Subject: Robot for leading-edge repair

Hello,

We are a young company that repairs wind turbine blades, and today our people do it hanging on ropes. We need a rope-borne robot that lays filler along the leading edge of a blade that points straight down. Wind farm owners are waiting, so the first units must be on site soon. After that we expect 30 a year.

It hangs on our 10 mm hoist rope, with up to 150 m of line below it. Three 8 mm tag lines steady it. Each pulls up to 1 kN, 30 to 70° below the horizontal, at least 1.5 m out from the robot's middle. They are seldom where we want them, so it must face the blade with them 20° off. The umbilical (230 V, 10 A, and air) is 36 mm thick and weighs 900 N at full length. The data line is 13 mm thick and weighs 300 N. We want the robot to hang level at any height without help from the tag lines.

Our blades have chords of 0.8 to 2.4 m there, up to 18% thick. Filler must reach 50 mm to each side of the edge, from twin cartridges of 2 x 200 ml. Tools of up to 15 kg must swap at an ISO 9409-1-50-4-M6 face.

Keep it under 120 kg. It travels slung in a container with a door 2.3 m wide and 2.25 m high; parts may come off with hand tools. It works in dust and showers, and the winch sets it down at 0.08 m/s. The emergency stop must work from robot and ground despite one fault, and nothing may sag without power. We proof-load the suspension to 1.5 times its working load.

This is a premium tool: reliability comes before price. The maker is a small metalworking shop. There is no money for moulds, and nothing longer than 500 mm fits its milling machine.

# The design

**What one rope has to carry**

My mass budget is 95 kg, but a piece-by-piece estimate comes nearer 106 kg, so I size for that. With both lines at full length and three tag lines at 70°, the rope carries 1.04 + 0.9 + 0.3 + 3 x 0.94 = 5.06 kN. A 1 t swivel ring takes it. With the tag lines at 30°, the front two press the robot on the blade with 2 x 1 kN x cos 30° x cos 67° = 0.68 kN.

**Facing the blade while the lines pull elsewhere**

A tag line pulls only along itself, so turning the robot with the lines means moving their anchors on the ground. Turning only the tool fails too, because the guides and side arms must face the edge as well. So the tag lines pull on a hub under the deck, and the whole body turns against it, 24° each way. Beyond that a front outrigger meets the spine that carries the tool.

The hardest task is the end of the range, where the rear outrigger pushes the full umbilical aside. I estimate 248 N m. A 0.64 N m servo through 20:1 and a 50:1 worm gives 0.64 x 20 x 50 x 0.42 = 269 N m, and I rate it at 265. That is a thin margin. A rigid PVC strip on the leg keeps friction down.

The rear line and one front line, with the other slack, tip the hub with about 1.6 kN m. On the 124 mm track of the crossed roller bearing that is an equivalent 26 kN, against 50.9 kN static. The worm wheel is wider than the hole below it, so the hub cannot drop if the bearing fails.

**Legs that take 1 kN at 1.7 m**

The front outriggers stand 67° to each side of the blade, and the third points back. At 70° a line loads the hinge with 1 kN x (1.675 sin 70° - 0.659 cos 70°) = 1.35 kN m. The rear leg rests 4° higher, which makes that 1.43 kN m. Where its 50 x 3 tube leaves the root, 0.69 kN x 0.894 m over 8,340 mm³ gives 74 MPa, against about 110 for 6061 beside a weld.

Legs welded to the hub would span over 3 m and miss the container door. So each hangs on one 16 mm shoulder screw and rests on a pad 90 mm out. The rear pad takes 16 kN. The two bushes there take 15 kN over 2 x 17 x 16 mm, or 28 MPa. A leg that strikes something swings up to 9° before its root meets the hub's top.

**Where the rope meets the mast**

The umbilical hangs 600 mm behind the slewing axis, clear of the blade, on a 40 x 4 boom: 900 N x 575 mm over 6,300 mm³ is 82 MPa. It pulls the tail down, so the rope's ring moves fore and aft on a 200 mm trim stage.

To level the robot with 150 m of line, the ring would have to sit about 390 mm behind the mast's centre, and would bend the mast with 5.06 x 0.39 = 2.0 kN m. I stop at 194 mm and 1.0 kN m. With an allowance for side pull, 1.25 kN m on the 80 x 50 x 6 tube is 44 MPa, and the straight pull adds 4.

The price is that the trim alone levels the robot only to about 35 m. The self-locking Tr16 x 4 screw pushes 650 N, enough for a 7° slope at full rope load, so the crew trims before it tensions the lines. Two stainless hooks under the base catch the slider if a rail or carriage lets go.

**Holding edges of any thickness**

Two V-guides, 775 mm apart, each have two 56 mm rollers at 45°, which centre sharp and blunt noses alike. Two side arms close wheels on the flanks. Springs would have to be forced open at each approach, so each arm has a 1,000 N self-locking actuator. On its lever it gives at least 76 N m, or about 165 N at the wheel.

**Wiping noses from 29 to 86 mm radius**

At 18% thickness the nose radius is about 0.036 of the chord: 29 mm at 0.8 m and 86 mm at 2.4 m. A rigid spatula fits only one of these. I string a 2 mm EPDM band between two 0.8 mm spring-steel leaves, so the nose draws the band round itself. Filler enters through a slot in the middle, where the nose always touches first.

The tool is a fork round the blade. Its wing tips are 452 mm apart. The 2.4 m section is about 366 mm thick there, which leaves 43 mm each side.

Resin and hardener meet only in a throw-away mixer. The doser's 1,500 N on two 48 mm pistons is 4 bar. Mixer, hose and band are changed after each job.

**Following the edge**

Below the tilt pivot lie a side stage of 200 mm and a feed stage of 250 mm. Each runs on two size 15 rails with a 12 x 5 ball screw: 0.2 N m x 2π / 5 mm x 0.78 = 196 N. I estimate that the sharpest nose at 18% thickness needs up to 165 N.

Tilt must hold the feed's rated push, 190 N x 0.39 m, plus a 15 kg tool up to 0.27 m ahead of its pivot: 114 N m. At rest its actuator holds 2.5 kN on a lever of at least 112 mm, or 280 N m. Moving, it gives only 1 kN, or 112 N m there, so the robot tilts first and presses afterwards. Side, feed and slew have brakes; every other drive locks itself.

**A frame that never goes on the mill**

At 30 a year without moulds, the frame is laser-cut plate, folded 5052 sheet and sawn 6061 tube, TIG welded and drilled in jigs. The welded deck is 560 mm wide, too big for the milling machine, so no fit of the slew drive may depend on it. The worm housing carries both bearing seats, bored in line, and centres on the turned slew drum. The longest milled piece is the feed base, at 376 mm. The three stages share end blocks, gears and covers. Gear covers, wings and grilles are printed in nylon powder.

**Lines, boxes and the stop**

Both lines hang in mesh grips, so their plugs carry no load. One box holds mains and safety gear, the other the controls; a small one rides on the tool. Most looms leave through glands in the box floors, and those to the moving stages hang in loops. The stop has two channels and two contactors in series. Either contactor cuts all drives, and the controller stays on.

**Putting it together and looking after it**

First come the weldments, with their pivots reamed. Then come the slew drive, hub, spine and trim, and this lifting path is proof-loaded. Guides, arms, stages, boxes, boom and tool follow, and the outriggers last. The tool comes off with four M6 screws, two plugs and an air tube. Cartridges drop in from above.

**Check against the brief**

- 30 a year, no moulds, milled pieces under 500 mm: met; the longest is 376 mm, and will be the trim base at 400 + 92 = 492 mm once its travel has grown.
- 150 m of line: met for strength. The boom sees 82 MPa from the weight, and 248 N m / 0.6 m x 0.575 m over 6,300 mm³ = 38 more when the umbilical is pushed aside; its 6061 yields at about 240.
- Tag lines: met; 74 MPa of bending in the legs' tubes, and they pull at 1.74 m.
- Facing 20° off: met for travel, at 24°. The torque, an estimated 248 of 265 N m, is to be tested.
- Hanging level at any height: missed. Beyond about 35 m it pitches, by an estimated 8° at 80 m and 16° at 150 m. As drawn, tag lines and tool tilt must take that. Before release the trim's travel must grow to 400 mm (200 + 390 - 194 = 396), with mast, cap and trim base sized anew for 2.0 kN m plus side pull and for the proof load, within the 14 kg in hand. A longer base of today's section won't do: the ring would pull on it 287 mm behind the cap, and 5.06 kN x 0.287 m over 6,800 mm³ is 214 MPa, or 320 under the proof load, where 6061 yields at about 240. The 390 mm is to be confirmed on the hanging robot first, as the milling machine allows only 8 mm more.
- 230 V, 10 A: met; 1,060 W is 4.6 A before the supplies' losses.
- Chords of 0.8 to 2.4 m: met for clearance; the wheels close to about 50 mm.
- 50 mm each side: sized for 60 at 18% thickness, to be tested. Thinner blades have sharper noses: the buyer must name the thinnest, and the band's reach and push are to be worked out for it.
- Cartridge: met, but 400 ml covers only 6.7 m of a 120 mm strip at 0.5 mm, less what stays in mixer and hose.
- Tool face and 15 kg: met by rating, as the tilt needs 114 N m and holds 280; the filler tool is to be weighed.
- 120 kg: met on the estimate as drawn, to be weighed with the longer trim, stronger mast and sling.
- Container door: met with the outriggers off, 0.82 m wide and 1.96 m high.
- Dust and showers: to be tested. The stages run open, with stainless rails and wipers.
- Setting down: met by calculation. Rubber feet of 1.4 kN/mm keep it to 2 g, and the tilt actuator sees 230 / 0.13 = 1.8 kN of its 2.5 as drawn, and 2.1 on its shortest lever. The robot stays on its rope.
- Stop despite one fault: built in on the robot, with both channels led to the ground plug; to be validated with the ground station's button. No sag without power: met.
- Proof load: to be tested. Ring and link are a single path. Before release a short steel sling from the hoist rope's eye to the slider, which travels with the ring, must back them up with hardly any slack. It is not drawn yet: the jerk it must catch is to be worked out, and it needs a swivel of its own, or it would wind up when the rope turns in the ring's.
- Price: not costed.
- First units soon, and reliability: not shown. Suppliers' lead times are to be asked, and the first unit needs an endurance run.

One more weak spot: the slew can press 300 N m / 0.75 m = 400 N on a flank, so the robot must turn before its fork goes round the blade. The controller must let it turn only with tilt, side and feed as drawn, and bar the slew while a guide sensor sees the edge; neither interlock is in the model yet. With the feed right back, the doser's tail would reach 650 mm behind the slewing axis and block the umbilical, which hangs at 600 mm, when the rear outrigger pushes it aside; as drawn the tail ends at 510 mm. The sensors see 100 mm ahead, but the wings' tips then stand about 380 mm ahead of them. Over the 280 mm between, only the operator at the cameras keeps the slew off. That hazard stays open: before release, sensors at the wings' tips must bar the slew there too.

design.py (build123d, millimetres) builds the pieces and their assembly, and ends with product, the parts list, where each made piece names the folder of its shop programs. Its other words: bodies: what moves as one, the first standing still; joins: how the copies of a body hold; joints: a tree, each at 0 in the pose drawn; flexible: thin and springy; stops: copies that meet at the end of a range; loops: pins that close a linkage; couples: gears, screws, belts and cables; followers: pushed along until they touch; cables: drawn only; order: each copy with the way it comes from, and how far; show: about six seconds of the product at work; stands: false if it is held, hung or bolted down; mounted: what a wall, door or bench holds; yearly: how many are made in a year; spec: the ratings, loads, sizes and flows of such a product; drives: what moves each axis; tools: tool points with their payload. Part 1 of 6:

FILE: design.py
"""Rope-borne robot that repairs the leading edge of a wind turbine blade. X points at the blade, Z up the rope."""

from math import acos, asin, atan2, cos, degrees, hypot, pi, radians, sin, tan

from build123d import *


UP, DOWN, FORE, AFT, FAR, NEAR = (0, 0, 1), (0, 0, -1), (1, 0, 0), (-1, 0, 0), (0, 1, 0), (0, -1, 0)
ABOVE, BELOW = (Align.CENTER, Align.CENTER, Align.MIN), (Align.CENTER, Align.CENTER, Align.MAX)
BOTH = (-1, 1)


def at(x, y, z, out=UP, across=None):
    """A place whose z axis points along out."""
    return Location(Plane((x, y, z), across or (FAR if abs(out[0]) > 0.9 else FORE), out))


def grid(x, y, centre=(0, 0)):
    """The four corners of a hole pattern."""
    return [(centre[0] + i * x, centre[1] + j * y) for i in BOTH for j in BOTH]


def shifted(points, centre):
    return [(centre[0] + x, centre[1] + y) for x, y in points]


def polar(r, angle):
    return r * cos(radians(angle)), r * sin(radians(angle))


def circle_of(d, count, start=0):
    return [polar(d / 2, start + 360 * k / count) for k in range(count)]


def on(z, points, out=UP):
    """Mouths of holes, or seats of screws, on a level face."""
    return [at(x, y, z, out) for x, y in points]


# Standards
PITCH = {3: 0.5, 4: 0.7, 5: 0.8, 6: 1, 8: 1.25, 10: 1.5, 12: 1.75, 16: 2}
CLEAR = {3: 3.4, 4: 4.5, 5: 5.5, 6: 6.6, 8: 9, 10: 11}
SPOT = {3: 6, 4: 8, 5: 10, 6: 11}  # counterbores
CAP_HEAD = {3: (5.5, 2.5), 4: (7, 3), 5: (8.5, 4), 6: (10, 5), 8: (13, 6)}  # head, key
BUTTON_HEAD = {4: (7.6, 2.2, 2.5), 5: (9.5, 2.75, 3), 6: (10.5, 3.3, 4)}  # head, height, key
LOCK_NUT = {4: (7, 3.2, 5), 5: (8, 4.7, 6.2), 6: (10, 5.2, 7), 8: (13, 6.8, 9.2), 10: (16, 8.4, 11.4), 12: (18, 10.8, 14.4)}  # flats, hexagon, height
SHOULDER = {6: (30, 5, 9.5, 10, 4.5, 3), 12: (70, 10, 16, 18, 8, 6), 16: (80, 12, 18, 24, 10, 8)}  # length, thread, its length, head, height, key
BEARING = {6000: (10, 26, 8, 15.1), 6804: (20, 32, 7, 23.8), 7005: (25, 47, 12, 32)}  # bore, outside, width, inner ring
WASHER, PIN_WASHER, SHIM = {10: (10.5, 20, 2), 12: (13, 24, 2.5)}, (12.1, 25, 3), (19, 25.9, 0.5)
BUSH = {12: (12, 0.08), 16: (17, 0.04)}  # length, interference
BREAK = 0.5  # lead-in chamfers
SLIP, PRESS = 0.03, 0.02  # play of pilots, taken off the shaft; interference of bearing seats (N7) and dowel holes
SEAT_PLAY, JOURNAL_GRIP = 0.01, 0.005  # where the shaft turns, the outer ring slides into its seat (H7) and only the inner ring is pressed (k5)
HOLE_D, HOLE_PITCH, HOLE_RIM = 16, 26, 17  # lightening holes, and their least distance from an edge
VENT = 4  # lets the gas out of a tube that is welded shut, and the water
SKIN = 3  # sheet of tower, spine, beam and outrigger roots; also its bend radius

# Deck
FLOOR_Z, FLOOR_T, DECK_GAP, DECK_TOP_T = 1474, 12, 50, 5
DECK_Z = FLOOR_Z + FLOOR_T
DECK_MID = DECK_Z + DECK_GAP / 2
TOWER_Z = DECK_Z + DECK_GAP + DECK_TOP_T
ARM_PIVOT = (300, 175)
DECK_NOSE = [(266, 176), (286, 199), (324, 199), (324, 150), (310, 130)]
FLOOR_HALF = [(-175, 146), (-40, 146), (-26, 176), *DECK_NOSE]  # rear half
DECK_TOP_HALF = [(79, 131), (158, 131), (158, 176), *DECK_NOSE]
FLOOR_WINDOWS = [((-132, -55), 56, 130), ((226, 0), 92, 170)]
DECK_WINDOW = ((226, 0), 92, 150)
DECK_RAIL_W, DECK_RAIL_WALL = 30, 3
DECK_RAIL_X, DECK_RAIL_L, DECK_WING_L = 10, 252, 140
RACK_Y, RACK_T, BOND_AT = 140, 4, (-60, 1512)  # the frame's earth stud

# Mast and boom
# Rope and umbilical bend the mast fore and aft with 1,250 N m: 50 MPa beside its welds, which yield at 110. Its depth lies behind the conduits
MAST_BACK, MAST_DEPTH, MAST_W, MAST_WALL, MAST_TOP = 85, 80, 50, 6, 2072
MAST_X = MAST_BACK + MAST_DEPTH / 2
RACK_TIE_W, RACK_TIE_H, RACK_TIE_WALL, RACK_TIE_Z = 60, 40, 5, 1784  # props the mast against the racks
MAST_CAP, MAST_CAP_X = (156, 94, 12), 96
MAST_CAP_HOLES = [(x, s * y) for x, y in ((-66, 10), (-36, 10), (66, 37)) for s in BOTH]
BOOM_W, BOOM_WALL, BOOM_Z, BOOM_TIP, BOOM_ROOT = 40, 4, 1974, -612, 80
BOOM_BOLTS, HANGER_BOLTS, BOOM_HANDLE_X = (-25, 62), (-560, -595), -375
SLEEVE_D, SLEEVE_WALL = 12, 1.5  # keep the bolts from crushing the boom
GUSSET_T, GUSSET_GAP = 4, BOOM_W + 0.4
GUSSET = [(0, -64), (0, MAST_TOP - BOOM_Z), (-62, MAST_TOP - BOOM_Z), (-62, 28), (-130, 22), (-130, -22)]  # it also props the mast's cap
HANGER_T, CONE_X, GRIP_DROP, CONE_DROP = 3, -600, 50, 114
HANGER = [(56, 19), (-10, 19), (-24, -20), (-20, -72), (20, -72), (24, -36), (56, -19)]
CONE_D, CONE_NECK, CONE_H, CONE_WALL, CONE_SLEEVE, UMBILICAL_D, DATA_D = 150, 50, 100, 3, 36, 36, 13
CONE_RIB_PITCH, CONE_RIB_H = 60, 6
GRIP_WIRE, GRIP_BAIL, GRIP_COLLAR, GRIP_MESH, THIMBLE_D, THIMBLE_W = 5, CONE_DROP - GRIP_DROP, 3, 1, 24, 12  # a woven stocking that tightens as it is pulled
HANDLE_SPAN, HANDLE_H, HANDLE_D, HANDLE_R, HANDLE_TAP = 220, 36, 12, 18, 12
INLET_X, INLET_Z, INLET_SIZE, INLET_HOLES, INLET_SOCKET = 110, 1966, (62, 104, 72), [(0, -38), (0, 38)], (-14, 50)
INLET_PAD = (40, 96, 8)
AIR_Z, AIR_FOOT, AIR_HEIGHT, AIR_SOCKET_L, AIR_PLUG_L = 2010, (24, 92, 6), 19, 56, 26  # the air's quick coupling, on the far side of the mast
COUPLER_AT, COUPLER_SIZE, COUPLER_ENTRIES = (200, 18), (140, 90, 70), [(-18, UMBILICAL_D), (28, DATA_D)]  # on the ground

# Tower, spine and lower beam: front face x, height, half widths at foot and head
TOWER_X, TOWER_H, TOWER_FOOT, TOWER_HEAD = 300, 300, 124, 20
TOWER_SIDE = [(0, 164), (1, 44)]  # share of the height, depth
SPINE_X, SPINE_Z, SPINE_FLANGE_T, SPINE_FOOT, SPINE_HEAD = 295, 1108, 6, 66, 114
SPINE_H = FLOOR_Z - SPINE_FLANGE_T - SPINE_Z
SPINE_SIDE = [(0, 130), (0.5, 130), (0.68, 116), (0.86, 116), (1, 160)]  # the waist lets a lifted outrigger swing to the end of the slew
SPINE_FLANGE_X = (120, 305)
SPINE_BOLTS = [(x, s * 132) for x in (175, 228, 281) for s in BOTH]
BEAM_X, BEAM_Z, BEAM_TAIL_H, BEAM_SLOPE, BEAM_HALF = -185, 1150, 61, 14, 73.5
BEAM_KNEE = 165  # inside the spine the sides grow no deeper, so that the brake folds them
SPINE_RIB_L, SPINE_RIB_T = 60, 4  # leads the pull of the beam's back past the spine's face into its sides
TAIL_W, TAIL_WALL, TAIL_X, TAIL_L = 25, 2, -440, 570
TAIL_LUG_X, TAIL_LUG_REACH, TAIL_LUG_T = -430, 50, 8  # the data line hangs here
POST_W, POST_WALL, POST_Z, POST_L = 40, 3, 1740, 195
DOME_AT, DOME_D, DOME_H, DOME_PLATE_T, DOME_ROOT, DOME_HOLES = (82, -200, 1129), 114, 72, 6, 90, [(-18, 0), (18, 0)]

# Edge guides
GUIDE_Z = (1910, 1135)
BRACKET_W, BRACKET_WALL, BRACKET_L, BRACKET_BOLTS = 30, 2, 60, (12, 36)
BRACKET_PAD, BRACKET_PAD_Z = (128, 64, 6), 1144  # leads the lower guide's load into the spine's corners
VEE_T, VEE_TONGUE, VEE_SEAT, VEE_ANGLE, VEE_FACE = 25.6, 46, (36, 30), 45, 30
ROLLER_D, ROLLER_L, WHEEL_D, WHEEL_L = 56, 190, 80, 36
CORE_D, CORE_BORE, WHEEL_CORE_D, ROLLER_BEARING = 40, 28, 60, 6804
AXLE_THREAD, AXLE_STUD, AXLE_COLLAR, AXLE_CORNERS = 16, 22, 6, 28
AXLE_FLATS, AXLE_RELIEF, AXLE_SHORT, AXLE_TAP = 24, (13, 4), 0.6, 12  # the cap seats on the axle, and leaves the roller 0.4 of end float
CAP_D, CAP_H, CAP_BOSS, CAP_SINK, GLUE_LINE = 54, 14, 23, 7, 0.05
SENSOR_SIZE, SENSOR_X, SENSOR_HOLES = (32, 26, 14), 30, [(8, -7), (8, 7)]  # it hangs under the vee, and tells when the edge lies in it

# Linear actuators
EYE_GAP, EYE_HOLE, LUG_T, LUG_W, LUG_REACH = 22, 6.2, 4, 24, 35
ACTUATOR_STROKE, DOSER_STROKE, ACTUATOR_DEAD = 100, 120, 105  # pin to pin, drawn in, is stroke + dead length

# Side arms
ARM_W, ARM_WALL, ARM_TAIL, ARM_L = 40, 3, 22, 215
ARM_BOSS_D, ARM_BOSS_L = 24, 47.2
ARM_LEVER, ARM_LEVER_ANGLE, ARM_ANCHOR_Y = 90, -70, 258
ARM_RANGE = (-10, 50)
BARREL_D, BARREL_L, NECK_D, NECK_L, BARREL_SPIGOT, HEAD_BORE = 50, 115, 40, 66, 45, 24
HEAD_T, HEAD_OUT, WHEEL_OFFSET = 36, 26, 30
HEAD_X = ARM_L + BARREL_L + NECK_L
ARM_HANDLE_X = HEAD_X + HEAD_T / 2 - HANDLE_SPAN / 2

# Slewing drive
HUB_TURN, SLEW_RANGE = -7.2, 24  # beyond that a front outrigger meets the spine
SLEW_BORE, SLEW_OD, SLEW_B, SLEW_TRACK = 80, 165, 22, 124  # crossed roller bearing
SLEW_INNER, SLEW_OUTER, SLEW_SINK = circle_of(97, 10, 18), circle_of(148, 10, 18), 5.4
DRUM_D, DRUM_H, DRUM_SEAT, DRUM_PILOT = 184, 66, 32, 90
SPINDLE_Z, SPINDLE_FLANGE_T, SPINDLE_D, HUB_PILOT, WHEEL_PILOT = 1398, 15, 40, 40, 12
WORM_MODULE, WORM_TEETH, WORM_D, WORM_L, WORM_NECK, WORM_BACKLASH = 2.5, 50, 35, 48, 28, 0.3
WORM_ANGLE, WORM_LEAD, WORM_WHEEL_D = degrees(atan2(WORM_MODULE, WORM_D)), pi * WORM_MODULE, WORM_MODULE * WORM_TEETH
WORM_Y, WORM_HEIGHT, WORM_SPAN, WORM_SOCKET, WORM_BEARING = (WORM_D + WORM_WHEEL_D) / 2, 32, 92, 28, 7005  # two opposed angular contact bearings take 4.8 kN of thrust
BED_T, BED_EDGE, BED_NOSE = 9, 49, (26, -68)  # the housing's bed is centred on the drum, so that no fit depends on the welded deck
BED_Z, DRUM_SPIGOT = DECK_Z + BED_T, FLOOR_T + BED_T - 1
WORM_WHEEL_B, WORM_WHEEL_WEB, WORM_WHEEL_RIM, WORM_THROAT = 24, 10, 14, 1.2
WORM_WHEEL_Z = BED_Z + WORM_HEIGHT - WORM_WHEEL_B / 2
WHEEL_SCREWS, WHEEL_DOWELS, WHEEL_SHIM_T = circle_of(28, 4, 45), circle_of(28, 4), 0.5
BLOCK_T, BLOCK_HALF, BLOCK_HOLES = 18, 30, 40  # the housing's two uprights
WORM_CAP_T, WORM_SHIM = 6, (37, 46.9, 0.5)
WORM_CAP_BOSS = (BEARING[WORM_BEARING][1] - 0.2, BLOCK_T - BEARING[WORM_BEARING][2] - WORM_SHIM[2])
SERVO_HOLES, SERVO_PILOT, SERVO_SHAFT = grid(24, 24), 40, 14
KEY_W, KEY_L, KEY_SUNK, KEYWAY_DEPTH, KEY_AT = 5, 20, 3, 2.3, 19  # DIN 6885 A
BLOCK_SCREWS = grid((WORM_SPAN + BLOCK_T) / 2, BLOCK_HOLES, (0, WORM_Y))
ENCODER_D, ENCODER_GAP, READER_HOLES = 81.5, 0.2, [(-14, -58), (14, -58)]
SLEW_COVER_R, SLEW_COVER_H, SLEW_COVER_WALL = 78, 77, 2.5
SLEW_COVER_EARS = [polar(86, 216), polar(86, 316), (-86, 36)]

# Hub and outriggers
LEG_SPREAD, REAR_LIFT = 67, 4
LEG_ANGLES = (-LEG_SPREAD, LEG_SPREAD, 180)
HINGE_R, HINGE_Z, HUB_R, HUB_T, HUB_LOBE, HUB_DISC = 62, 1342, 120, 8, 44, 172
HUB_BOTTOM_R, HUB_BOTTOM_T = 172, 10
ROOT_TOP, ROOT_BOTTOM = 38, 30  # from the hinge
HUB_BOLTS = [polar(73, a + s * 7) for a in (0, 90 + LEG_SPREAD / 2, -90 - LEG_SPREAD / 2) for s in BOTH]
BOSS_D, BOSS_L, FORK_GAP, FORK_T, PIVOT_PLAY = 28, 61.2, 64, 8, 0.05
LEG_W, LEG_WALL, LEG_L, LEG_SLOPE, LEG_SLEEVE = 50, 3, 1070, 30, 270
STRIP_T, STRIP_R, BELLY_LAP, ROOT_RIM = 6, 30, 60, 15
LEG_FRAME = Pos(667, 0, -77) * Rot(0, LEG_SLOPE, 0)  # inner end of the tube
KNEES_TOP, KNEE_BOTTOM = [(467, ROOT_TOP), (702, -36)], (463, -ROOT_BOTTOM)
BELLY_X, REST_X, REST_PAD = 22, 90, (40, 60, 4)
LOCK_D, LOCK_X, LOCK_EAR = 10, (92, 74), 62  # on the ground, a pin over each root locks it down, and the robot stands on its skids without a tool
TIP_W, TIP_IN, TIP_OUT, TIP_BOLTS, FOOT_BOLT = LEG_W - 2 * LEG_WALL - 0.4, 56, 62, (-42, -16), 28
FOOT_DROP, FOOT_HEEL, FOOT_TOE, FOOT_GAP = 64, -125, 36, TIP_W + 0.2
LEG_DRAINS = (700, 985)
FENDER_SIZE, FENDER_FROM = (200, 24, 10), -15  # the umbilical slides on it when the rear outrigger slews that way

# Screw stages; rails to the size 15 and 20 standards, screwed at 60 pitch
GUIDE_15 = dict(size=15, rail_h=15, m=4, head=7.5, sink=5.3, length=62, block=40, width=34, gap=4.3, height=28, holes=grid(13, 13), deep=5.5, kn=11.4)
GUIDE_20 = dict(size=20, rail_h=17.5, m=5, head=9.5, sink=8.5, length=92, block=65, width=44, gap=4.6, height=30, holes=grid(25, 16), deep=6, kn=21.2)
RAIL_PITCH, RAIL_SHOULDER = 60, 2  # one rail lies against the shoulder, and the other is set by the saddle
BASE_T, SCREW_H, SADDLE_H, BOSS_W, END_T, END_W = 10, 20, 44, 42, 12, 60
NUT_D, NUT_H, NUT_L, NUT_FLANGE, NUT_HOLES = 22, 28, 28, 6, [polar(16, a) for a in (30, 150, 210, 330)]
GEAR_MODULE, GEAR_TEETH, GEAR_B, GEAR_L, GEAR_HUB, GEAR_BORE, GEAR_BACKLASH = 1.25, 40, 7, 14, 22, 8, 0.1
GEAR_SET = (GEAR_B + GEAR_L) / 2
MOTOR_H = SCREW_H - GEAR_MODULE * GEAR_TEETH
MOTOR_D, MOTOR_SEAT, MOTOR_PILOT, MOTOR_SUNK, MOTOR_HOLES = 36, 36.4, 20, 6, circle_of(28, 4, 45)
END_SCREWS, END_DOWELS, GEAR_COVER_SCREWS = [[(s * y, -BASE_T / 2) for s in BOTH] for y in (8, 17, 24)]
GEAR_COVER_H, SWITCH_INSET, LEAD_HOLE_X = 19, 10, 18
# Two carriages on each rail turn the tool's moments into forces: 2 kN on one at most, at the drives' limits or when the robot is set down
TWIN = dict(GUIDE_15, rails=(-40, 40), stations=(-32, 32), rail_screws=6, screw_y=0, edges=(-60, 60), saddle=104, boss=40, overhang=0, top=SADDLE_H, screws=(16, 16), bolts=[(0, y) for y in (-40, -24, 24, 40)], screw_d=12, lead=5)
SIDE = dict(TWIN, name="Side", stroke=200, pose=0)
FEED = dict(TWIN, name="Feed", stroke=250, pose=20)
# The robot hangs from the trim: 5 kN with umbilical and steep tag lines, and 0.75 kN across at the ring.
# Its travel lies aft, toward the umbilical, so its base stands out further behind the mast
TRIM = dict(GUIDE_20, name="Trim", stroke=200, pose=-89, rails=(-32, 32), stations=(0,), rail_screws=5, screw_y=-77, edges=(-104, 58), saddle=70, boss=70, overhang=5, top=50, screws=(25, 20), bolts=grid(12, 32), screw_d=16, lead=4)
TRIM_KEEL, TRIM_KEEL_T = (-56, 46), 20  # the base is thicker under its rails
TRIM_X, TRIM_Z = 31, MAST_TOP + MAST_CAP[2] + TRIM_KEEL_T
KEEPER_W, KEEPER_T, KEEPER_GAP, KEEPER_LIP = 70, 4, 1, 15  # two hooks pass under the base, and catch it if a carriage or rail lets go
KEEPER_SCREWS = [(s * 15, (TRIM["height"] + TRIM["top"]) / 2) for s in BOTH]
CAMERA_SIZE, CAMERA_HOLES, MAST_CAMERA_AT, CAMERA_ARM_T = (66, 60, 45), [(-22, 0), (22, 0)], (-58, 10), 5

# Lifting link
LINK_W, LINK_WALL, LINK_L, LINK_FOOT, PLUG_W, PLUG_L, LINK_BOLTS = 40, 3, 120, (46, 84, 10), 33.6, 96, (46, 80)
LINK_SCREWS = (20, 62)  # take up the plug's play
STUD_ROOM = 3  # blind threads are tapped so much deeper than their studs
RING_STUD, RING_BODY, RING_WIRE, RING_SIZE = 20, 30, 9, (38, 80)

# Tool arm; from here on x and z count from the tilt pivot, along the arm
TILT_AT, TILT_POSE, TILT_RANGE = (215, 0, 1135), 5, (-18, 22)  # nose down, the actuator's stroke ends before the tool box meets the tail bars
TILT = Pos(TILT_AT) * Rot(0, -TILT_POSE, 0)
TILT_PIN, TILT_ANCHOR = polar(130, 103), 97  # the anchor is counted along the beam's back
BEAM_TIE_W, BEAM_TIE_WALL = 30, 3  # takes the actuator's push into the beam's sides
ARM_FOOT, WEB_L, WEB_FROM = (46, 104, 8), 38, (14, 22)  # two webs close the arm to a box against twist
SIDE_X, SIDE_Z, FEED_X, FEED_Z = -62, -106, -40, -262
CARRIER_TOP, CARRIER_T, ROOF_T, HOOD_T = SIDE_Z - BASE_T, 3, 6, 2
CARRIER_FLOOR, CARRIER_FLOOR_X, CARRIER_LOW = (124, 120, 9), -35, FEED_Z + BASE_T + 3  # the feed base is screwed under this floor, which stands proud of the cheeks and is faced after welding
CARRIER = [(-158, CARRIER_TOP), (34, CARRIER_TOP), (70, -174), (40, CARRIER_LOW), (-195, CARRIER_LOW), (-204, -168)]
CARRIER_SCREWS, ROOF_SCREWS, MOTOR_SLOT = grid(51, 26, (CARRIER_FLOOR_X - FEED_X, 0)), grid(40, 26), 39
FLANGE_SIZE, SPIGOT_D, SPIGOT_H = (60, 100, 12), 63, 14
TOOL_PILOT, TOOL_SCREWS, TOOL_DOWEL = 31.5, circle_of(50, 4, 45), (25, 0)  # ISO 9409-1-50-4-M6
SPIGOT_SCREWS = [(0, -25), (0, 25)]

# Filler tool
TOOL_X = FEED_X + FEED["pose"]
BRIDGE_Z = FEED_Z - SADDLE_H - FLANGE_SIZE[2] - SPIGOT_H
TOOL_W, TOOL_WALL, TOOL_Z, TOOL_Y = 30, 2, -465, 175  # frame tube, and the top of the frame
BRIDGE_T, BRIDGE_L, BRIDGE_W, BRIDGE_HOLE = 6, 120, 100, 60
STAND_X, STAND_W, STAND_T, STAND_TOP, STAND_SHELF, STAND_OUT, STAND_POST_Y = -386, 80, 5, -235, 182, 36, -65
CROSS_X, FOOT_L, FRONT_FOOT_X = (STAND_X, TOOL_X - BRIDGE_L / 2, TOOL_X + BRIDGE_L / 2), 126, 90
# The fork opens from 290 to 390, and to 452 at the wings' tips: a chord of 2.6 m goes in at 21% thickness
HOUSING_X, HOUSING_L, HOUSING_T, HOUSING_IN, HOUSING_MOUTH, HOUSING_OUT, HOUSING_H, HOUSING_EAVE = -32, 460, 2, 148, 198, 236, 115, (22, 31)
HOUSING_SPLAY = degrees(atan2(HOUSING_MOUTH - HOUSING_IN, HOUSING_L))
WALL_WINDOWS, EDGE_TRIM = (64, 232), (100, 12, 2)  # the trim keeps the wall's end off the blade: length, depth, thickness
STAY_SIZE, STAY_DROP = (50, 136, 6), 12  # it is welded to the prong from fold to fold, and takes the side stage's 290 N from the wing's tip
WING_X, WING_Z, WING_L, WING_H, WING_T, WING_DEPTH, WING_RIB = HOUSING_X + HOUSING_L - STAY_SIZE[0], -448, 152, 166, 7, 16, (STAY_SIZE[0], 1.5)
WING_SCREWS = [(x, 14 + 32 * k) for x in (9, 41) for k in range(4)]
DOSER_Z, DOSER_POSE = -391, 30
# The spatula is a rubber band with two lips, strung between two leaf springs. Any nose meets it at the filler slot first, pushes it back and draws its ends round the flanks:
# it wraps 60 each side after 35 of feed and with 40 N on a chord of 2.6 m, and after 78 and with 165 N on one of 0.6 m. The leaves take the wiping drag on edge
SPATULA_X, SPATULA_H, SPATULA_T, SPATULA_SKIRT, SPATULA_SLOT, LIP_T, LIP_W = 260, 80, 2, 46, (22, 9), 6, 20
LEAF_Y, LEAF_T, LEAF_R, LEAF_FOOT, LEAF_CURL, LEAF_FREE = 96, 0.8, 5, 22, 150, 12  # free, each leans 12 degrees outward; 860 MPa with the port on its stop
BACKING_X, BACKING_T = -135, 5  # from the spatula's face
CLAMP_SIZE, CLAMP_HOLES, CLAMP_X, CLAMP_Y = (14, SPATULA_H, 6), [(0, s * 24) for s in BOTH], -36, LEAF_Y + 13  # tapped bars on the band's ends and on the leaves' feet
PORT_SIZE, PORT_X = (15, 30, 43), -17  # its tail meets the backing after 90
HOSE_D, HOSE_BORE, HOSE_TOP, HOSE_ON, HOSE_SAG, HOSE_R, BARB_BORE, CLIP_W = 19, 13, 22, 20, 130, 65, 10, 9  # it hangs in a loop, and follows the port
NOZZLE_AT, NOZZLE_HOLES = Pos(195, -194, TOOL_Z + HOUSING_H) * Rot(0, 0, -5), [(-14, 0), (14, 0)]  # aimed at the edge, above the spatula
CARTRIDGE_X, CARTRIDGE_L, CARTRIDGE_D, CARTRIDGE_BORE, CARTRIDGE_PITCH, CARTRIDGE_FLANGE = -338, 128, 52, 48, 56, 3
BARREL_FLOOR = CARTRIDGE_L - 4
NOSE_AT, NOSE_D, NOSE_L, NOSE_BORE = 150, 22, 12, 8.5  # along the cartridge from its flange
MIXER_BEND, MIXER_D, MIXER_BORE = 46, 16, 13  # from the nose
CARTRIDGE_SCREWS, HOLDER_T, HOLDER_HALF = [(-32, 30), (32, 30)], 10, 45
TIE_W, TIE_T, CRADLE_X, CRADLE_T = 30, 5, -533, 6  # two bars take the doser's 1,500 N from the holder back to the anchor
PLUNGER_L, PLUNGER_TAP, PLUNGER_D, PLUNGER_DISC, PISTON_L, PISTON_PLAY, YOKE_W, YOKE_L = 120, 17, 46, 12, 8, 0.2, 30, 76  # drawn back, the plungers are 3 clear of the cartridge
YOKE_X = CARTRIDGE_X - 6 - (DOSER_STROKE - DOSER_POSE) - YOKE_W / 2
DOSER_ANCHOR = YOKE_X - DOSER_POSE - DOSER_STROKE - ACTUATOR_DEAD
NEAR_RAIL, FAR_RAIL = [(start - TOOL_W / 2, FRONT_FOOT_X + TOOL_W / 2 + 5) for start in (DOSER_ANCHOR - LUG_REACH - TOOL_W / 2, STAND_X)]
FEET = [(x, -TOOL_Y) for x in (NEAR_RAIL[0] + 2 * TOOL_W, -320, -105, FRONT_FOOT_X)] + [(x, TOOL_Y) for x in (-320, FRONT_FOOT_X)]  # the robot is set down on them, and stays on its rope
FOOT_PAD_H = 15  # rubber, 1.4 kN a millimetre in all: 2 g from the winch's creep of 0.08 m/s
REGULATOR_Z, REGULATOR_LUG, REGULATOR_HOLES = -390, 9, [(-22, 0), (22, 0)]
TOOL_BOX, TOOL_BOX_Y, TOOL_BOX_LID, TOOL_BOX_SCREWS = (84, 220, 72), -146, 14, grid(29, 22, (0, 42))
TOOL_BOX_CORNERS, TOOL_BOX_BOARD_Y, TOOL_BOX_GLANDS = grid(34, 102), -38, (-80, -48, -16, 16, 48, 80)
TOOL_GLAND_Z, TOOL_SWITCH_AT, TOOL_SWITCH_SIZE = 46, (0, 64), (44, 44, 12)
TOOL_VENT_AT, TOOL_BOX_RIBS, TOOL_BOX_RIB = (6, 52), range(-30, 31, 12), (4, 6, 20)
VALVE_X, VALVE_Z, VALVE_HOLES = -262, -530, [(-17, 0), (17, 0)]
TOOL_CAMERA_X, TOOL_CAMERA_Z, TOOL_CAMERA_YAW, TOOL_CAMERA_PITCH = -24, -568, 37, 25  # it looks up at the spatula's lower lip
SCANNER_Z, SCANNER_TILT, SCANNER_SIZE, SCANNER_LUG, SCANNER_HOLES = -332, -42, (122, 92, 50), 10, [(-40, 20), (40, 20), (-40, -20)]
SCANNER_POST, SCANNER_YAW, SCANNER_POST_L, SCANNER_PLATE_T, SCANNER_FOOT_T = (-152, -215), 36, 140, 6, 8  # it looks up and inboard, at the edge ahead of the tool

# Control boxes
BOX_SIZE, BOX_DOOR, BOX_R, BOX_WALL, BOX_X, BOX_Z, BOX_BOSS = (320, 280, 225), 35, 16, 3, -8, 1682, 11
BOX_BOLTS, DOOR_SCREWS, GLAND_ROWS, BOX_HINGES = grid(125, 110), grid(147, 127), (196, 164), (-90, 90)
POWER_GLANDS, FRONT_GLANDS = [(x, GLAND_ROWS[0]) for x in (-50, 10, -100)], [(y, GLAND_ROWS[1]) for y in (-44, -6)]
CONTROL_GLANDS = [(40 * k, depth) for depth in GLAND_ROWS for k in range(-3, 4)]
STOP_BUTTON_AT, DATA_SOCKET_AT, BOX_DRAINS = (-BOX_SIZE[0] / 2, 70, 165), (BOX_SIZE[0] / 2, 100, 110), [(s * 135, 60) for s in BOTH]
FAN_AT, FAN_HOLES, GRILLE_SIZE, GRILLE_EYE, GRILLE_EYES, FAN_MAT = (49, 82), grid(25, 25), (84, 66, 9), 23, grid(13, 13), (52, 52, 5)
LOUVRE_AT, LOUVRE_SIZE, LOUVRE_HOLES, LOUVRE_SLOTS, LOUVRE_MAT = (-68, -78), (136, 100, 12), grid(61, 43), 13, (110, 88, 6)
PANEL_SIZE, EARTH_STUDS = (270, 240, 4), [(118, y) for y in (70, 40, 10)]  # for the mains, the supplies and the frame: one core each
EARTH_LUG, LOCK_WASHER, CONTACT_WASHER = (5.3, 9.5, 0.8, 17.8), (5.1, 9.2, 1.2), (5.3, 10, 0.6)  # lug: hole, ring, thickness, reach
SUPPLY_AT, SUPPLY_SIZE, SUPPLY_HOLES = (-5, 70), (198, 63, 127), grid(75, 18)  # it stands on its edge, to leave 45 of wiring room
DIN_Y, DIN_L, DIN_HOLES = -50, 264, (-110, 110)  # 35 mm rail to EN 60715
DIN_DEVICES = [("Breaker", -110), ("Logic supply", -71), ("Safety relay", -39), ("Contactor", -4), ("Contactor", 42), ("Terminal block", 96)]
DIN_SIZES = {"Breaker": (36, 84, 72, 2), "Logic supply": (40, 90, 100, 3), "Safety relay": (22.5, 99, 114, 4), "Contactor": (45, 84, 76, 4), "Terminal block": (62, 56, 48, 10)}  # width, height, depth, poles
CONTROLLER_SIZE, DRIVER_SIZE, BOARD_T, BOARD_INSET, STANDOFF_L = (110, 80), (96, 66), 1.6, 4.5, 10
CONTROLLER_PLUGS = {"power": (-46, 4), "stop": (-26, -32), "bus": (6, -34), "fan": (30, -34), "cameras": (-26, 32), "network": (38, 12)}
JACK_PEGS = [(2.99, s * 5.715) for s in BOTH]  # of the RJ45 jack, from its middle
DRIVER_PLUGS = {"power": (-40, 0), "bus": (42, 0), "motor 1": (-20, -26), "motor 2": (20, -26), "feedback 1": (-20, 28), "feedback 2": (20, 28)}
CONTROLLER_AT, DRIVERS_AT = (-60, 68), [(-66, -12), (-66, -84), (40, -84)]
SERVO_DRIVE_AT, SERVO_DRIVE_SIZE, NETWORK_AT, NETWORK_SIZE = (66, 62), (90, 76, 40), (66, -16), (90, 44, 28)


def board_holes(size, centre=(0, 0)):
    return grid(size[0] / 2 - BOARD_INSET, size[1] / 2 - BOARD_INSET, centre)


def ear_holes(size, centre=(0, 0)):
    return [(centre[0] + s * (size[0] / 2 + 7), centre[1]) for s in BOTH]


# ---------------------------------------------------------------- features

def punch(d, points):
    """Round holes in the sketch at hand."""
    with Locations(*points):
        Circle(d / 2, mode=Mode.SUBTRACT)


def window(centre, w, h, r=12):
    with Locations(centre):
        RectangleRounded(w, h, r, mode=Mode.SUBTRACT)


def drill(d, depth, *mouths):
    with Locations(*mouths):
        Cylinder(d / 2, depth, align=BELOW, mode=Mode.SUBTRACT)


def tap(m, depth, *mouths):
    """Blind tapped holes, drilled three pitches deeper than the thread."""
    drill(m, depth, *mouths)
    drill(m - PITCH[m], depth + 3 * PITCH[m], *mouths)


def dowel_holes(d, depth, *mouths):
    """Blind reamed holes, drilled a little deeper."""
    drill(d, depth, *mouths)
    drill(round(d - 0.22, 1), depth + 0.5, *mouths)


def seat(d, depth, *mouths):
    """A bore that fits, with its lead-in."""
    drill(d, depth, *mouths)
    with Locations(*mouths):
        Cone(d / 2, d / 2 + BREAK, BREAK, align=BELOW, mode=Mode.SUBTRACT)


def counterbore(m, sink, depth, *mouths):
    drill(SPOT[m], sink, *mouths)
    drill(CLEAR[m], depth, *mouths)


def socket(key, depth, z):
    with BuildSketch(Plane.XY.offset(z), mode=Mode.PRIVATE) as hexagon:
        RegularPolygon(key / 2, 6, major_radius=False)
    extrude(hexagon.sketch, -depth, mode=Mode.SUBTRACT)


def mirrored(half):
    """An outline from its +y half."""
    return [*half, *[(x, -y) for x, y in reversed(half)]]


def perforation(outline, keep_out=(), start=(0, 0), angle=0, rim=HOLE_RIM):
    """Staggered lightening holes inside an outline, clear of the circles (x, y, r) in keep_out."""
    sides = list(zip(outline, [*outline[1:], outline[0]]))
    spots = []
    for row in range(-45, 46):
        for k in range(-45, 46):
            u, v = polar((k + row % 2 / 2) * HOLE_PITCH, angle), polar(row * HOLE_PITCH * sin(pi / 3), angle + 90)
            x, y = start[0] + u[0] + v[0], start[1] + u[1] + v[1]
            if sum((ay > y) != (by > y) and x < ax + (bx - ax) * (y - ay) / (by - ay) for (ax, ay), (bx, by) in sides) % 2 == 0:
                continue
            gaps = [hypot(x - cx, y - cy) - r + rim - HOLE_D for cx, cy, r in keep_out]
            for (ax, ay), (bx, by) in sides:
                t = min(max(((x - ax) * (bx - ax) + (y - ay) * (by - ay)) / ((bx - ax) ** 2 + (by - ay) ** 2), 0), 1)
                gaps.append(hypot(x - ax - t * (bx - ax), y - ay - t * (by - ay)))
            if min(gaps) >= rim:
                spots.append((x, y))
    return spots


def fold(a, b, t, r):
    """Bends the flat sheet up square along its edge from a to b. Gives the flange's plane: x from b to a, y away from the bend."""
    p, q, up = Vector(a), Vector(b), Vector(UP)
    axis = Axis(p + up * (t + r), p - q)
    revolve(Face(Wire.make_polygon([p, q, q + up * t, p + up * t])), axis, 90)
    outward = (q - p).normalized().cross(up)
    return Plane(q + (outward + up) * (t + r), p - q, -outward)


def folded(points, t, r):
    """Section of a bent sheet with one face through the points and the metal to their right. r: the inner radius, or one for each bend."""
    face, radii = [Vector(p) for p in points], r if isinstance(r, list) else [r] * len(points)
    normals = [(b - a).normalized().cross(Vector(UP)) for a, b in zip(face, face[1:])]
    mitres = [normals[0], *[(m + n) / (1 + m.dot(n)) for m, n in zip(normals, normals[1:])], normals[-1]]
    back = [p + m * t for p, m in zip(face, mitres)]
    with BuildSketch() as section:
        Polygon(*face, *reversed(back), align=None)
        for k, radius in zip(range(1, len(face) - 1), radii):
            inside, outside = (back[k], face[k]) if normals[k - 1].cross(normals[k]).Z < 0 else (face[k], back[k])
            fillet(section.vertices().sort_by_distance(inside)[0], radius)
            fillet(section.vertices().sort_by_distance(outside)[0], radius + t)
    return section.sketch


def turned(steps, sharp=()):
    """Revolves a half section of (diameter, z) corners, counter-clockwise, and breaks its square outer edges."""
    corners = [Vector(d / 2, z) for d, z in steps]
    outline = []
    for k, corner in enumerate(corners):
        before, after = corner - corners[k - 1], corners[(k + 1) % len(corners)] - corner
        if corner.X and k not in sharp and before.normalized().cross(after.normalized()).Z > 0.99 and min(before.length, after.length) > 2 * BREAK:
            outline += [corner - before.normalized() * BREAK, corner + after.normalized() * BREAK]
        else:
            outline.append(corner)
    revolve(Face(Wire.make_polygon([(p.X, 0, p.Y) for p in outline])), Axis.Z)


def tube(w, wall, length, start=0, h=None):
    """Square or flat tube along x."""
    with BuildSketch(Plane.YZ.offset(start), mode=Mode.PRIVATE) as section:
        Rectangle(w, h or w)
        Rectangle(w - 2 * wall, (h or w) - 2 * wall, mode=Mode.SUBTRACT)
    extrude(section.sketch, length)


def involute(module, teeth, backlash, helix=0, longer=0):
    """Outline of a gear with 20 degree teeth, one of them on +x."""
    pitch = module * teeth / 2 / cos(radians(helix))
    pressure = atan2(tan(radians(20)), cos(radians(helix)))
    base, root, tip = pitch * cos(pressure), pitch - 1.25 * module, pitch + module + longer

    def flank(r, tooth, side):
        roll = acos(min(base / r, 1))
        half = pi / 2 / teeth - backlash / 2 / pitch + tan(pressure) - pressure - tan(roll) + roll
        return polar(r, 360 * tooth / teeth + side * degrees(half))

    with BuildSketch() as gear:
        with BuildLine():
            for k in range(teeth):
                ThreePointArc(*[flank(r, k, -1) for r in (root, pitch, tip)])
                Line(flank(tip, k, -1), flank(tip, k, 1))
                ThreePointArc(*[flank(r, k, 1) for r in (tip, pitch, root)])
                Line(flank(root, k, 1), flank(root, k + 1, -1))
        make_face()
    return gear.sketch


# ---------------------------------------------------------------- frame

def make_tube(w, wall, length, h=None, vent=False):
    with BuildPart() as piece:
        tube(w, wall, length, h=h)
        if vent:
            drill(VENT, wall, at(12, 0, -(h or w) / 2, DOWN))
    return piece.part


def make_deck_floor():
    with BuildPart() as floor:
        with BuildSketch() as plan:
            Polygon(*mirrored(FLOOR_HALF), align=None)
            fillet(plan.vertices(), 14)
            for opening in FLOOR_WINDOWS:
                window(*opening)
            punch(DRUM_PILOT + 1, [(0, 0)])
            punch(12 + PIVOT_PLAY, mirrored([ARM_PIVOT]))
            punch(8, SPINE_BOLTS + BLOCK_SCREWS)
            punch(5, SLEW_OUTER)
            punch(4, SLEW_COVER_EARS)
        extrude(amount=FLOOR_T)
    return floor.part


def make_deck_top():
    with BuildPart() as top:
        with BuildSketch() as plan:
            Polygon(*mirrored(DECK_TOP_HALF), align=None)
            fillet(plan.vertices(), 4)
            window(*DECK_WINDOW)
            with Locations((MAST_X, 0)):
                Rectangle(MAST_DEPTH + 0.2, MAST_W + 0.2, mode=Mode.SUBTRACT)
            punch(12 + PIVOT_PLAY, mirrored([ARM_PIVOT]))
        extrude(amount=DECK_TOP_T)
    return top.part


def make_deck_rail():
    return make_tube(DECK_RAIL_W, DECK_RAIL_WALL, DECK_RAIL_L, DECK_GAP)


def make_deck_wing():
    return make_tube(DECK_RAIL_W, DECK_RAIL_WALL, DECK_WING_L, DECK_GAP)


def make_actuator_lug():
    with BuildPart() as lug:
        with BuildSketch():
            Circle(LUG_W / 2)
            Rectangle(LUG_REACH, LUG_W, align=(Align.MAX, Align.CENTER))
            punch(EYE_HOLE, [(0, 0)])
        extrude(amount=LUG_T)
    return lug.part


def make_box_rack():
    w, h = BOX_SIZE[0] - 2 * BOX_R, BOX_SIZE[1] / 2 - 10
    with BuildPart() as rack:
        with BuildSketch() as face:
            Polygon((-w / 2, DECK_Z - BOX_Z), (w / 2, DECK_Z - BOX_Z), (w / 2, h), (-w / 2, h), align=None)
            fillet(face.vertices().group_by(Axis.Y)[-1], 12)
            for centre in grid(56, 62, (0, -16))[:-1]:  # it stays whole where the tie meets it
                window(centre, 92, 100)
            punch(CLEAR[6], BOX_BOLTS)
            punch(CLEAR[5], [(BOND_AT[0] - BOX_X, BOND_AT[1] - BOX_Z)])
        extrude(amount=RACK_T)
    return rack.part


def make_rack_tie():
    return make_tube(RACK_TIE_W, RACK_TIE_WALL, 2 * (RACK_Y - RACK_T), RACK_TIE_H, vent=True)


def make_mast():
    with BuildPart() as mast:
        tube(MAST_DEPTH, MAST_WALL, MAST_TOP - DECK_Z, h=MAST_W)
        drill(8, MAST_WALL, at(15, 0, MAST_W / 2))  # vent and drain
    return mast.part


def pad(size, d=None, holes=(), r=4):
    with BuildPart() as piece:
        with BuildSketch():
            RectangleRounded(size[0], size[1], r)
            if holes:
                punch(d, holes)
        extrude(amount=size[2])
    return piece.part


def make_inlet_pad():
    return pad(INLET_PAD, 5, INLET_HOLES)


def make_mast_cap():
    return pad(MAST_CAP, CLEAR[8], MAST_CAP_HOLES)


def tapered_channel(foot, head, height, side, front_clear=(), access=(), side_clear=()):
    """A perforated channel that stands on the x axis, its sides folded toward +z. access: (y, z, d) of holes for a key; side_clear: (y, z, d) along seams."""
    front = [(-foot, 0), (foot, 0), (head, height), (-head, height)]
    slant = hypot(head - foot, height)
    with BuildPart() as channel:
        with BuildSketch():
            Polygon(*front, align=None)
            punch(HOLE_D, perforation(front, front_clear, (0, 24), 90))
        extrude(amount=SKIN)
        for a, b, rising in ((front[3], front[0], True), (front[1], front[2], False)):
            plane = fold(a, b, SKIN, SKIN)
            along = (lambda share: share * slant) if rising else (lambda share: (1 - share) * slant)
            outline = [(along(0), 0), *[(along(share), depth) for share, depth in side], (along(1), 0)]
            holes, seams = [[(along((y - 2 * SKIN * (foot - head) / slant) / height), z - 2 * SKIN, d / 2) for y, z, d in spots] for spots in (access, side_clear)]
            with BuildSketch(plane):
                Polygon(*outline, align=None)
                punch(HOLE_D, perforation(outline, holes + seams, (along(0.07), HOLE_RIM + 2)))
                for x, y, r in holes:
                    punch(2 * r, [(x, y)])
            extrude(amount=SKIN)
    return channel.part


def make_tower():
    post = [(0, y, POST_W / 2) for y in range(POST_Z - TOWER_Z + 10, TOWER_H, 20)]
    return tapered_channel(TOWER_FOOT, TOWER_HEAD, TOWER_H, TOWER_SIDE, post)


BEAM_BACK = at(BEAM_X, 0, BEAM_Z + BEAM_TAIL_H) * Rot(0, -BEAM_SLOPE, 0)  # x runs up the beam's back
TILT_REAR = (BEAM_BACK * Pos(TILT_ANCHOR, 0, -SKIN - LUG_REACH)).position
BEAM_TIE_AT = BEAM_BACK * Pos(TILT_ANCHOR - LUG_REACH - BEAM_TIE_W / 2, 0, -SKIN - LUG_REACH)
TILT_FRONT = (TILT * Pos(TILT_PIN[0], 0, TILT_PIN[1])).position
BEAM_END = BEAM_BACK * Pos((SPINE_X - SKIN - BEAM_X) / cos(radians(BEAM_SLOPE)), 0, 0)  # where its back meets the spine


def make_spine():
    welds = [(x, y, 0) for x in range(-60, 61, 20) for y in range(4, BRACKET_PAD[1] + 5, 16)] + [(s * BEAM_HALF, y, 0) for s in BOTH for y in range(40, 220, 10)]
    welds += [(x, BEAM_END.position.Z - SPINE_Z, 0) for x in range(-90, 91, 10)]
    access = [(TILT_AT[2] - SPINE_Z, SPINE_X - TILT_AT[0], 32), (TILT_FRONT.Z - SPINE_Z, SPINE_X - TILT_FRONT.X, 18)]
    rib = [(BEAM_END * Pos(-x, 0, SPINE_RIB_T / 2)).position for x in range(0, SPINE_RIB_L + 1, 10)]
    return tapered_channel(SPINE_FOOT, SPINE_HEAD, SPINE_H, SPINE_SIDE, welds, access, [(p.Z - SPINE_Z, SPINE_X - p.X, -4) for p in rib])


def make_spine_rib():
    """Lies on the beam's back, and fills the spine from side to side."""
    taper = (SPINE_HEAD - SPINE_FOOT) / SPINE_H
    rear, front = [SPINE_FOOT + taper * ((BEAM_END * Pos(x, 0, 0)).position.Z - SPINE_Z) + SKIN * hypot(1, taper) - 0.05 for x in (-SPINE_RIB_L, 0)]
    with BuildPart() as rib:
        with BuildSketch() as face:
            Polygon((-SPINE_RIB_L, -rear), (0, -front), (0, front), (-SPINE_RIB_L, rear), align=None)
            chamfer(face.vertices().group_by(Axis.X)[-1], 2 * SKIN)
        extrude(amount=SPINE_RIB_T)
    return rib.part


def make_spine_flange():
    x0, x1 = SPINE_FLANGE_X
    with BuildPart() as flange:
        with BuildSketch():
            with Locations(((x0 + x1) / 2, 0)):
                RectangleRounded(x1 - x0, 2 * RACK_Y + 8, 10)
            window(*FLOOR_WINDOWS[1])
            punch(CLEAR[8], SPINE_BOLTS)
        extrude(amount=SPINE_FLANGE_T)
    return flange.part


def make_beam():
    """The back lies on z = 0 and the sides are folded toward +z; fitted, it is turned over."""
    flat, local = BEAM_HALF - 2 * SKIN, (BEAM_BACK * Rot(180, 0, 0)).inverse()
    corners = [(local * Pos(x, 0, BEAM_Z + max(x - BEAM_KNEE, 0) * tan(radians(BEAM_SLOPE)))).position for x in (BEAM_X, BEAM_KNEE, SPINE_X - SKIN)]
    pins = [(local * Pos(p)).position for p in (BEAM_TIE_AT.position, TILT_REAR, TILT_FRONT)]
    length = (SPINE_X - SKIN - BEAM_X) / cos(radians(BEAM_SLOPE)) - 2 * SKIN * tan(radians(BEAM_SLOPE))
    back = [(0, -flat), (length, -flat), (length, flat), (0, flat)]
    with BuildPart() as beam:
        with BuildSketch():
            Polygon(*back, align=None)
            window((length - 150, 0), 170, 70, 30)
        extrude(amount=SKIN)
        for a, b in ((back[0], back[1]), (back[2], back[3])):
            plane = fold(a, b, SKIN, SKIN)
            rear, knee, front, tie, *holes = [tuple(plane.to_local_coords(p))[:2] for p in corners + pins]
            outline = [(0, 0), (length, 0), *sorted([rear, knee, front], reverse=True)]
            with BuildSketch(plane):
                Polygon(*outline, align=None)
                punch(HOLE_D, perforation(outline, [(*tie, 18), *[(x, y, 9) for x, y in holes]], (length / 2, HOLE_RIM + 1)) + [tie])
                punch(18, holes)  # the key reaches the actuator's pins
            extrude(amount=SKIN)
    return beam.part


def make_beam_tie():
    return make_tube(BEAM_TIE_W, BEAM_TIE_WALL, 2 * (BEAM_HALF - SKIN))


def make_bracket_pad():
    return pad(BRACKET_PAD)


def make_tilt_lug():
    reach = SPINE_X - SKIN - TILT_AT[0]
    with BuildPart() as lug:
        with BuildSketch() as face:
            Polygon((-22, -22), (reach, -22), (reach, 50), (-22, 22), align=None)
            fillet(face.vertices().group_by(Axis.X)[0], 18)
            punch(16 + PIVOT_PLAY, [(0, 0)])
        extrude(amount=FORK_T)
    return lug.part


def make_tail_bar():
    return make_tube(TAIL_W, TAIL_WALL, TAIL_L)


def make_tail_tie():
    return make_tube(TAIL_W, TAIL_WALL, 2 * (BEAM_HALF - TAIL_W), vent=True)


def make_tail_lug():
    with BuildPart() as lug:
        with BuildSketch():
            Circle(TAIL_W / 2)
            Rectangle(TAIL_LUG_REACH, TAIL_W, align=(Align.MAX, Align.CENTER))
            punch(CLEAR[6], [(0, 0)])
        extrude(amount=TAIL_LUG_T)
    return lug.part


def make_dome_plate():
    with BuildPart() as plate:
        with BuildSketch():
            Circle(28)
            Trapezoid(DOME_ROOT, -DOME_AT[1] - BEAM_HALF, 80, rotation=180, align=(Align.CENTER, Align.MAX))
            punch(CLEAR[4], DOME_HOLES)
        extrude(amount=DOME_PLATE_T)
    return plate.part


def make_guide_post():
    with BuildPart() as post:
        tube(POST_W, POST_WALL, POST_L)
        drill(HOLE_D, POST_W, at(POST_L - 58, 0, POST_W / 2))
    return post.part


def make_guide_bracket():
    with BuildPart() as bracket:
        tube(BRACKET_W, BRACKET_WALL, BRACKET_L, -BRACKET_L)
        drill(CLEAR[6], BRACKET_W, *[at(-x, 0, BRACKET_W / 2) for x in BRACKET_BOLTS])
    return bracket.part

# ---------------------------------------------------------------- umbilical boom

def make_boom_gusset():
    with BuildPart() as gusset:
        with BuildSketch() as face:
            Polygon(*GUSSET, align=None)
            fillet([*face.vertices().group_by(Axis.X)[0], face.vertices().sort_by_distance(GUSSET[3])[0]], 8)
            punch(CLEAR[8], [(x - MAST_BACK, 0) for x in BOOM_BOLTS])
        extrude(amount=GUSSET_T)
    return gusset.part


def make_boom():
    with BuildPart() as boom:
        tube(BOOM_W, BOOM_WALL, BOOM_ROOT - BOOM_TIP, BOOM_TIP)
        drill(SLEEVE_D + 0.1, BOOM_W, *[at(x, -BOOM_W / 2, 0, NEAR) for x in BOOM_BOLTS + HANGER_BOLTS])
        drill(CLEAR[6], BOOM_W, *[at(BOOM_HANDLE_X + s * HANDLE_SPAN / 2, 0, BOOM_W / 2) for s in BOTH])
    return boom.part


def make_boom_sleeve():
    with BuildPart() as sleeve:
        Cylinder(SLEEVE_D / 2, BOOM_W)
        Hole(SLEEVE_D / 2 - SLEEVE_WALL)
    return sleeve.part


def make_grip_spacer():
    with BuildPart() as spacer:
        Cylinder(SLEEVE_D / 2, (BOOM_W - THIMBLE_W) / 2, align=ABOVE)
        Hole(SLEEVE_D / 2 - SLEEVE_WALL)
    return spacer.part


def make_cone_hanger():
    with BuildPart() as hanger:
        with BuildSketch() as face:
            Polygon(*HANGER, align=None)
            fillet(face.vertices(), 8)
            punch(CLEAR[8], [(x - CONE_X, 0) for x in HANGER_BOLTS] + [(0, -GRIP_DROP)])
        extrude(amount=HANGER_T)
    return hanger.part


def make_cone():
    """Sheds the rain and limits the bend. It is sealed on to the collar of the umbilical's grip, and carries no load."""
    bore, brim = UMBILICAL_D + 2 * GRIP_COLLAR + 0.4, 6 - CONE_H
    with BuildPart() as cone:
        turned([(bore, -CONE_SLEEVE), (bore + 2 * CONE_WALL, -CONE_SLEEVE), (bore + 2 * CONE_WALL, -10), (CONE_NECK + 2, -10), (CONE_D - 3 * CONE_WALL, brim), (CONE_D - 3 * CONE_WALL, -CONE_H),
                (CONE_D, -CONE_H), (CONE_D, brim), (CONE_NECK, 0), (bore, 0)])
        for angle in range(0, 360, CONE_RIB_PITCH):
            with BuildSketch(Plane.XZ.rotated((0, 0, angle))):
                Polygon((CONE_NECK / 2 - 1, 0), (CONE_D / 2 - 1, brim), (CONE_D / 2 - 1, brim + 4), (CONE_NECK / 2 + CONE_RIB_H, 0), align=None)
            extrude(amount=CONE_WALL, both=True)
    return cone.part


def make_handle():
    ends = [(s * HANDLE_SPAN / 2, 0, 0) for s in BOTH]
    with BuildPart() as handle:
        with BuildLine():
            FilletPolyline(ends[0], (ends[0][0], 0, HANDLE_H), (ends[1][0], 0, HANDLE_H), ends[1], radius=HANDLE_R)
        with BuildSketch(Plane(ends[0])):
            Circle(HANDLE_D / 2)
        sweep()
        tap(6, HANDLE_TAP, *[at(*end, DOWN) for end in ends])
    return handle.part


# ---------------------------------------------------------------- guides and side arms

VEE_SEATS = [at(VEE_SEAT[0], s * VEE_SEAT[1], 0, (*polar(1, s * VEE_ANGLE), 0), UP) for s in BOTH]


def make_guide_vee():
    dx, dy = polar(VEE_FACE / 2, 90 + VEE_ANGLE)
    half = [(-VEE_TONGUE, VEE_T / 2), (6, VEE_T / 2), (6, 20), (VEE_SEAT[0] + dx, VEE_SEAT[1] + dy), (VEE_SEAT[0] - dx, VEE_SEAT[1] - dy)]
    with BuildPart() as vee:
        with BuildSketch() as plan:
            Polygon(*mirrored(half), align=None)
            fillet([plan.vertices().sort_by_distance(p)[0] for p in mirrored(half[:1])], 3)
            fillet([plan.vertices().sort_by_distance(p)[0] for p in mirrored(half[1:2])], 5.5)
            punch(CLEAR[6], [(-x, 0) for x in BRACKET_BOLTS])
        extrude(amount=VEE_T / 2, both=True)
        tap(AXLE_THREAD, AXLE_STUD + STUD_ROOM, *VEE_SEATS)
        tap(3, 8, *on(-VEE_T / 2, shifted(SENSOR_HOLES, (SENSOR_X, 0)), DOWN))
    return vee.part


def axle_blank(length):
    """Stub axle with a stud, and a tapped end for the cap. The outer rings turn, so the inner ones slide on: g6."""
    bore, _, _, ring = BEARING[ROLLER_BEARING]
    journal, end, (neck, relief) = bore - 0.01, AXLE_COLLAR + length - AXLE_SHORT, AXLE_RELIEF
    with BuildPart() as blank:
        turned([(0, -AXLE_STUD), (AXLE_THREAD, -AXLE_STUD), (AXLE_THREAD, -relief), (neck, -relief), (neck, 0), (AXLE_CORNERS, 0), (AXLE_CORNERS, AXLE_COLLAR - 1), (ring - 0.3, AXLE_COLLAR - 1),
                (ring - 0.3, AXLE_COLLAR), (journal, AXLE_COLLAR), (journal, end), (0, end)], sharp=(2, 5, 6))
        tap(6, AXLE_TAP, at(0, 0, end))
    return blank.part


def axle(length):
    with BuildPart() as piece:
        add(axle_blank(length))
        with BuildSketch(Plane.XY.offset(-AXLE_STUD)):
            RegularPolygon(AXLE_FLATS / 2, 6, major_radius=False)
        extrude(amount=AXLE_STUD + AXLE_COLLAR + length, mode=Mode.INTERSECT)
    return piece.part


def core(d, length):
    od, b = BEARING[ROLLER_BEARING][1] - PRESS, BEARING[ROLLER_BEARING][2]
    with BuildPart() as piece:
        turned([(od, 0), (d, 0), (d, length), (od, length), (od, length - b - 1), (CORE_BORE, length - b - 1), (CORE_BORE, b), (od, b)], sharp=(5, 6))
    return piece.part


def tread(d, core_d, length):
    with BuildPart() as piece:
        with BuildSketch():
            Circle(d / 2)
            Circle(core_d / 2 + GLUE_LINE, mode=Mode.SUBTRACT)
        extrude(amount=length - 2)
    return piece.part


def make_roller_axle():
    return axle(ROLLER_L)


def make_roller_core():
    return core(CORE_D, ROLLER_L)


def make_roller_tread():
    return tread(ROLLER_D, CORE_D, ROLLER_L)


def make_wheel_axle():
    return axle(WHEEL_L)


def make_wheel_core():
    return core(WHEEL_CORE_D, WHEEL_L)


def make_wheel_tread():
    return tread(WHEEL_D, WHEEL_CORE_D, WHEEL_L)


def make_axle_cap():
    with BuildPart() as cap:
        turned([(CLEAR[6], 0), (CAP_BOSS, 0), (CAP_BOSS, 2), (CAP_D, 2), (CAP_D, CAP_H - 6), (CAP_D - 8, CAP_H - 2), (CAP_D - 22, CAP_H), (SPOT[6] + 1, CAP_H), (SPOT[6] + 1, CAP_H - CAP_SINK), (CLEAR[6], CAP_H - CAP_SINK)], sharp=(0, 7, 9))
    return cap.part


def make_arm_tube():
    with BuildPart() as arm:
        tube(ARM_W, ARM_WALL, ARM_TAIL + ARM_L, -ARM_TAIL)
        drill(ARM_BOSS_D + 0.1, ARM_W, at(0, 0, ARM_W / 2))
        drill(CLEAR[6], ARM_W, at(ARM_HANDLE_X - HANDLE_SPAN / 2, 0, ARM_W / 2))
    return arm.part


def boss(d, length, pin):
    with BuildPart() as piece:
        turned([(pin + 2, -length / 2), (d, -length / 2), (d, length / 2), (pin + 2, length / 2)])
    return piece.part


def make_arm_boss():
    return boss(ARM_BOSS_D, ARM_BOSS_L, 12)


def make_pivot_boss():
    return boss(BOSS_D, BOSS_L, 16)


ARM_PIN = polar(ARM_LEVER, ARM_LEVER_ANGLE)


def make_arm_lever():
    x, y = ARM_PIN
    with BuildPart() as lever:
        with BuildSketch() as plan:
            Polygon((-8, -ARM_W / 2), (x - LUG_W / 2 + 1, y - LUG_W / 2), (x + LUG_W / 2 - 2, y - LUG_W / 2), (84, -ARM_W / 2), align=None)
            fillet(plan.vertices().group_by(Axis.Y)[0], 10)
            punch(EYE_HOLE, [ARM_PIN])
            punch(HOLE_D + 6, [(x + 4, y / 2 - 4)])
        extrude(amount=LUG_T)
    return lever.part


def make_arm_barrel():
    spigot, neck, end = ARM_W - 2 * ARM_WALL - 0.2, BARREL_L + NECK_L, BARREL_L + NECK_L + HEAD_T - 2
    with BuildPart() as barrel:
        turned([(HEAD_BORE, -BARREL_SPIGOT), (spigot, -BARREL_SPIGOT), (spigot, 0), (BARREL_D, 0), (BARREL_D, BARREL_L - 10), (NECK_D + 4, BARREL_L), (NECK_D + 4, BARREL_L + 26), (NECK_D, BARREL_L + 26),
                (NECK_D, neck), (HEAD_BORE - SLIP, neck), (HEAD_BORE - SLIP, end), (0, end), (0, BARREL_L), (HEAD_BORE, BARREL_L)], sharp=(0,))
        drill(CLEAR[6], spigot, at(spigot / 2, 0, ARM_HANDLE_X - HANDLE_SPAN / 2 - ARM_L, FORE))
        drill(CLEAR[6], HEAD_BORE, at(HEAD_BORE / 2, 0, neck + HEAD_T / 2, FORE))
    return barrel.part
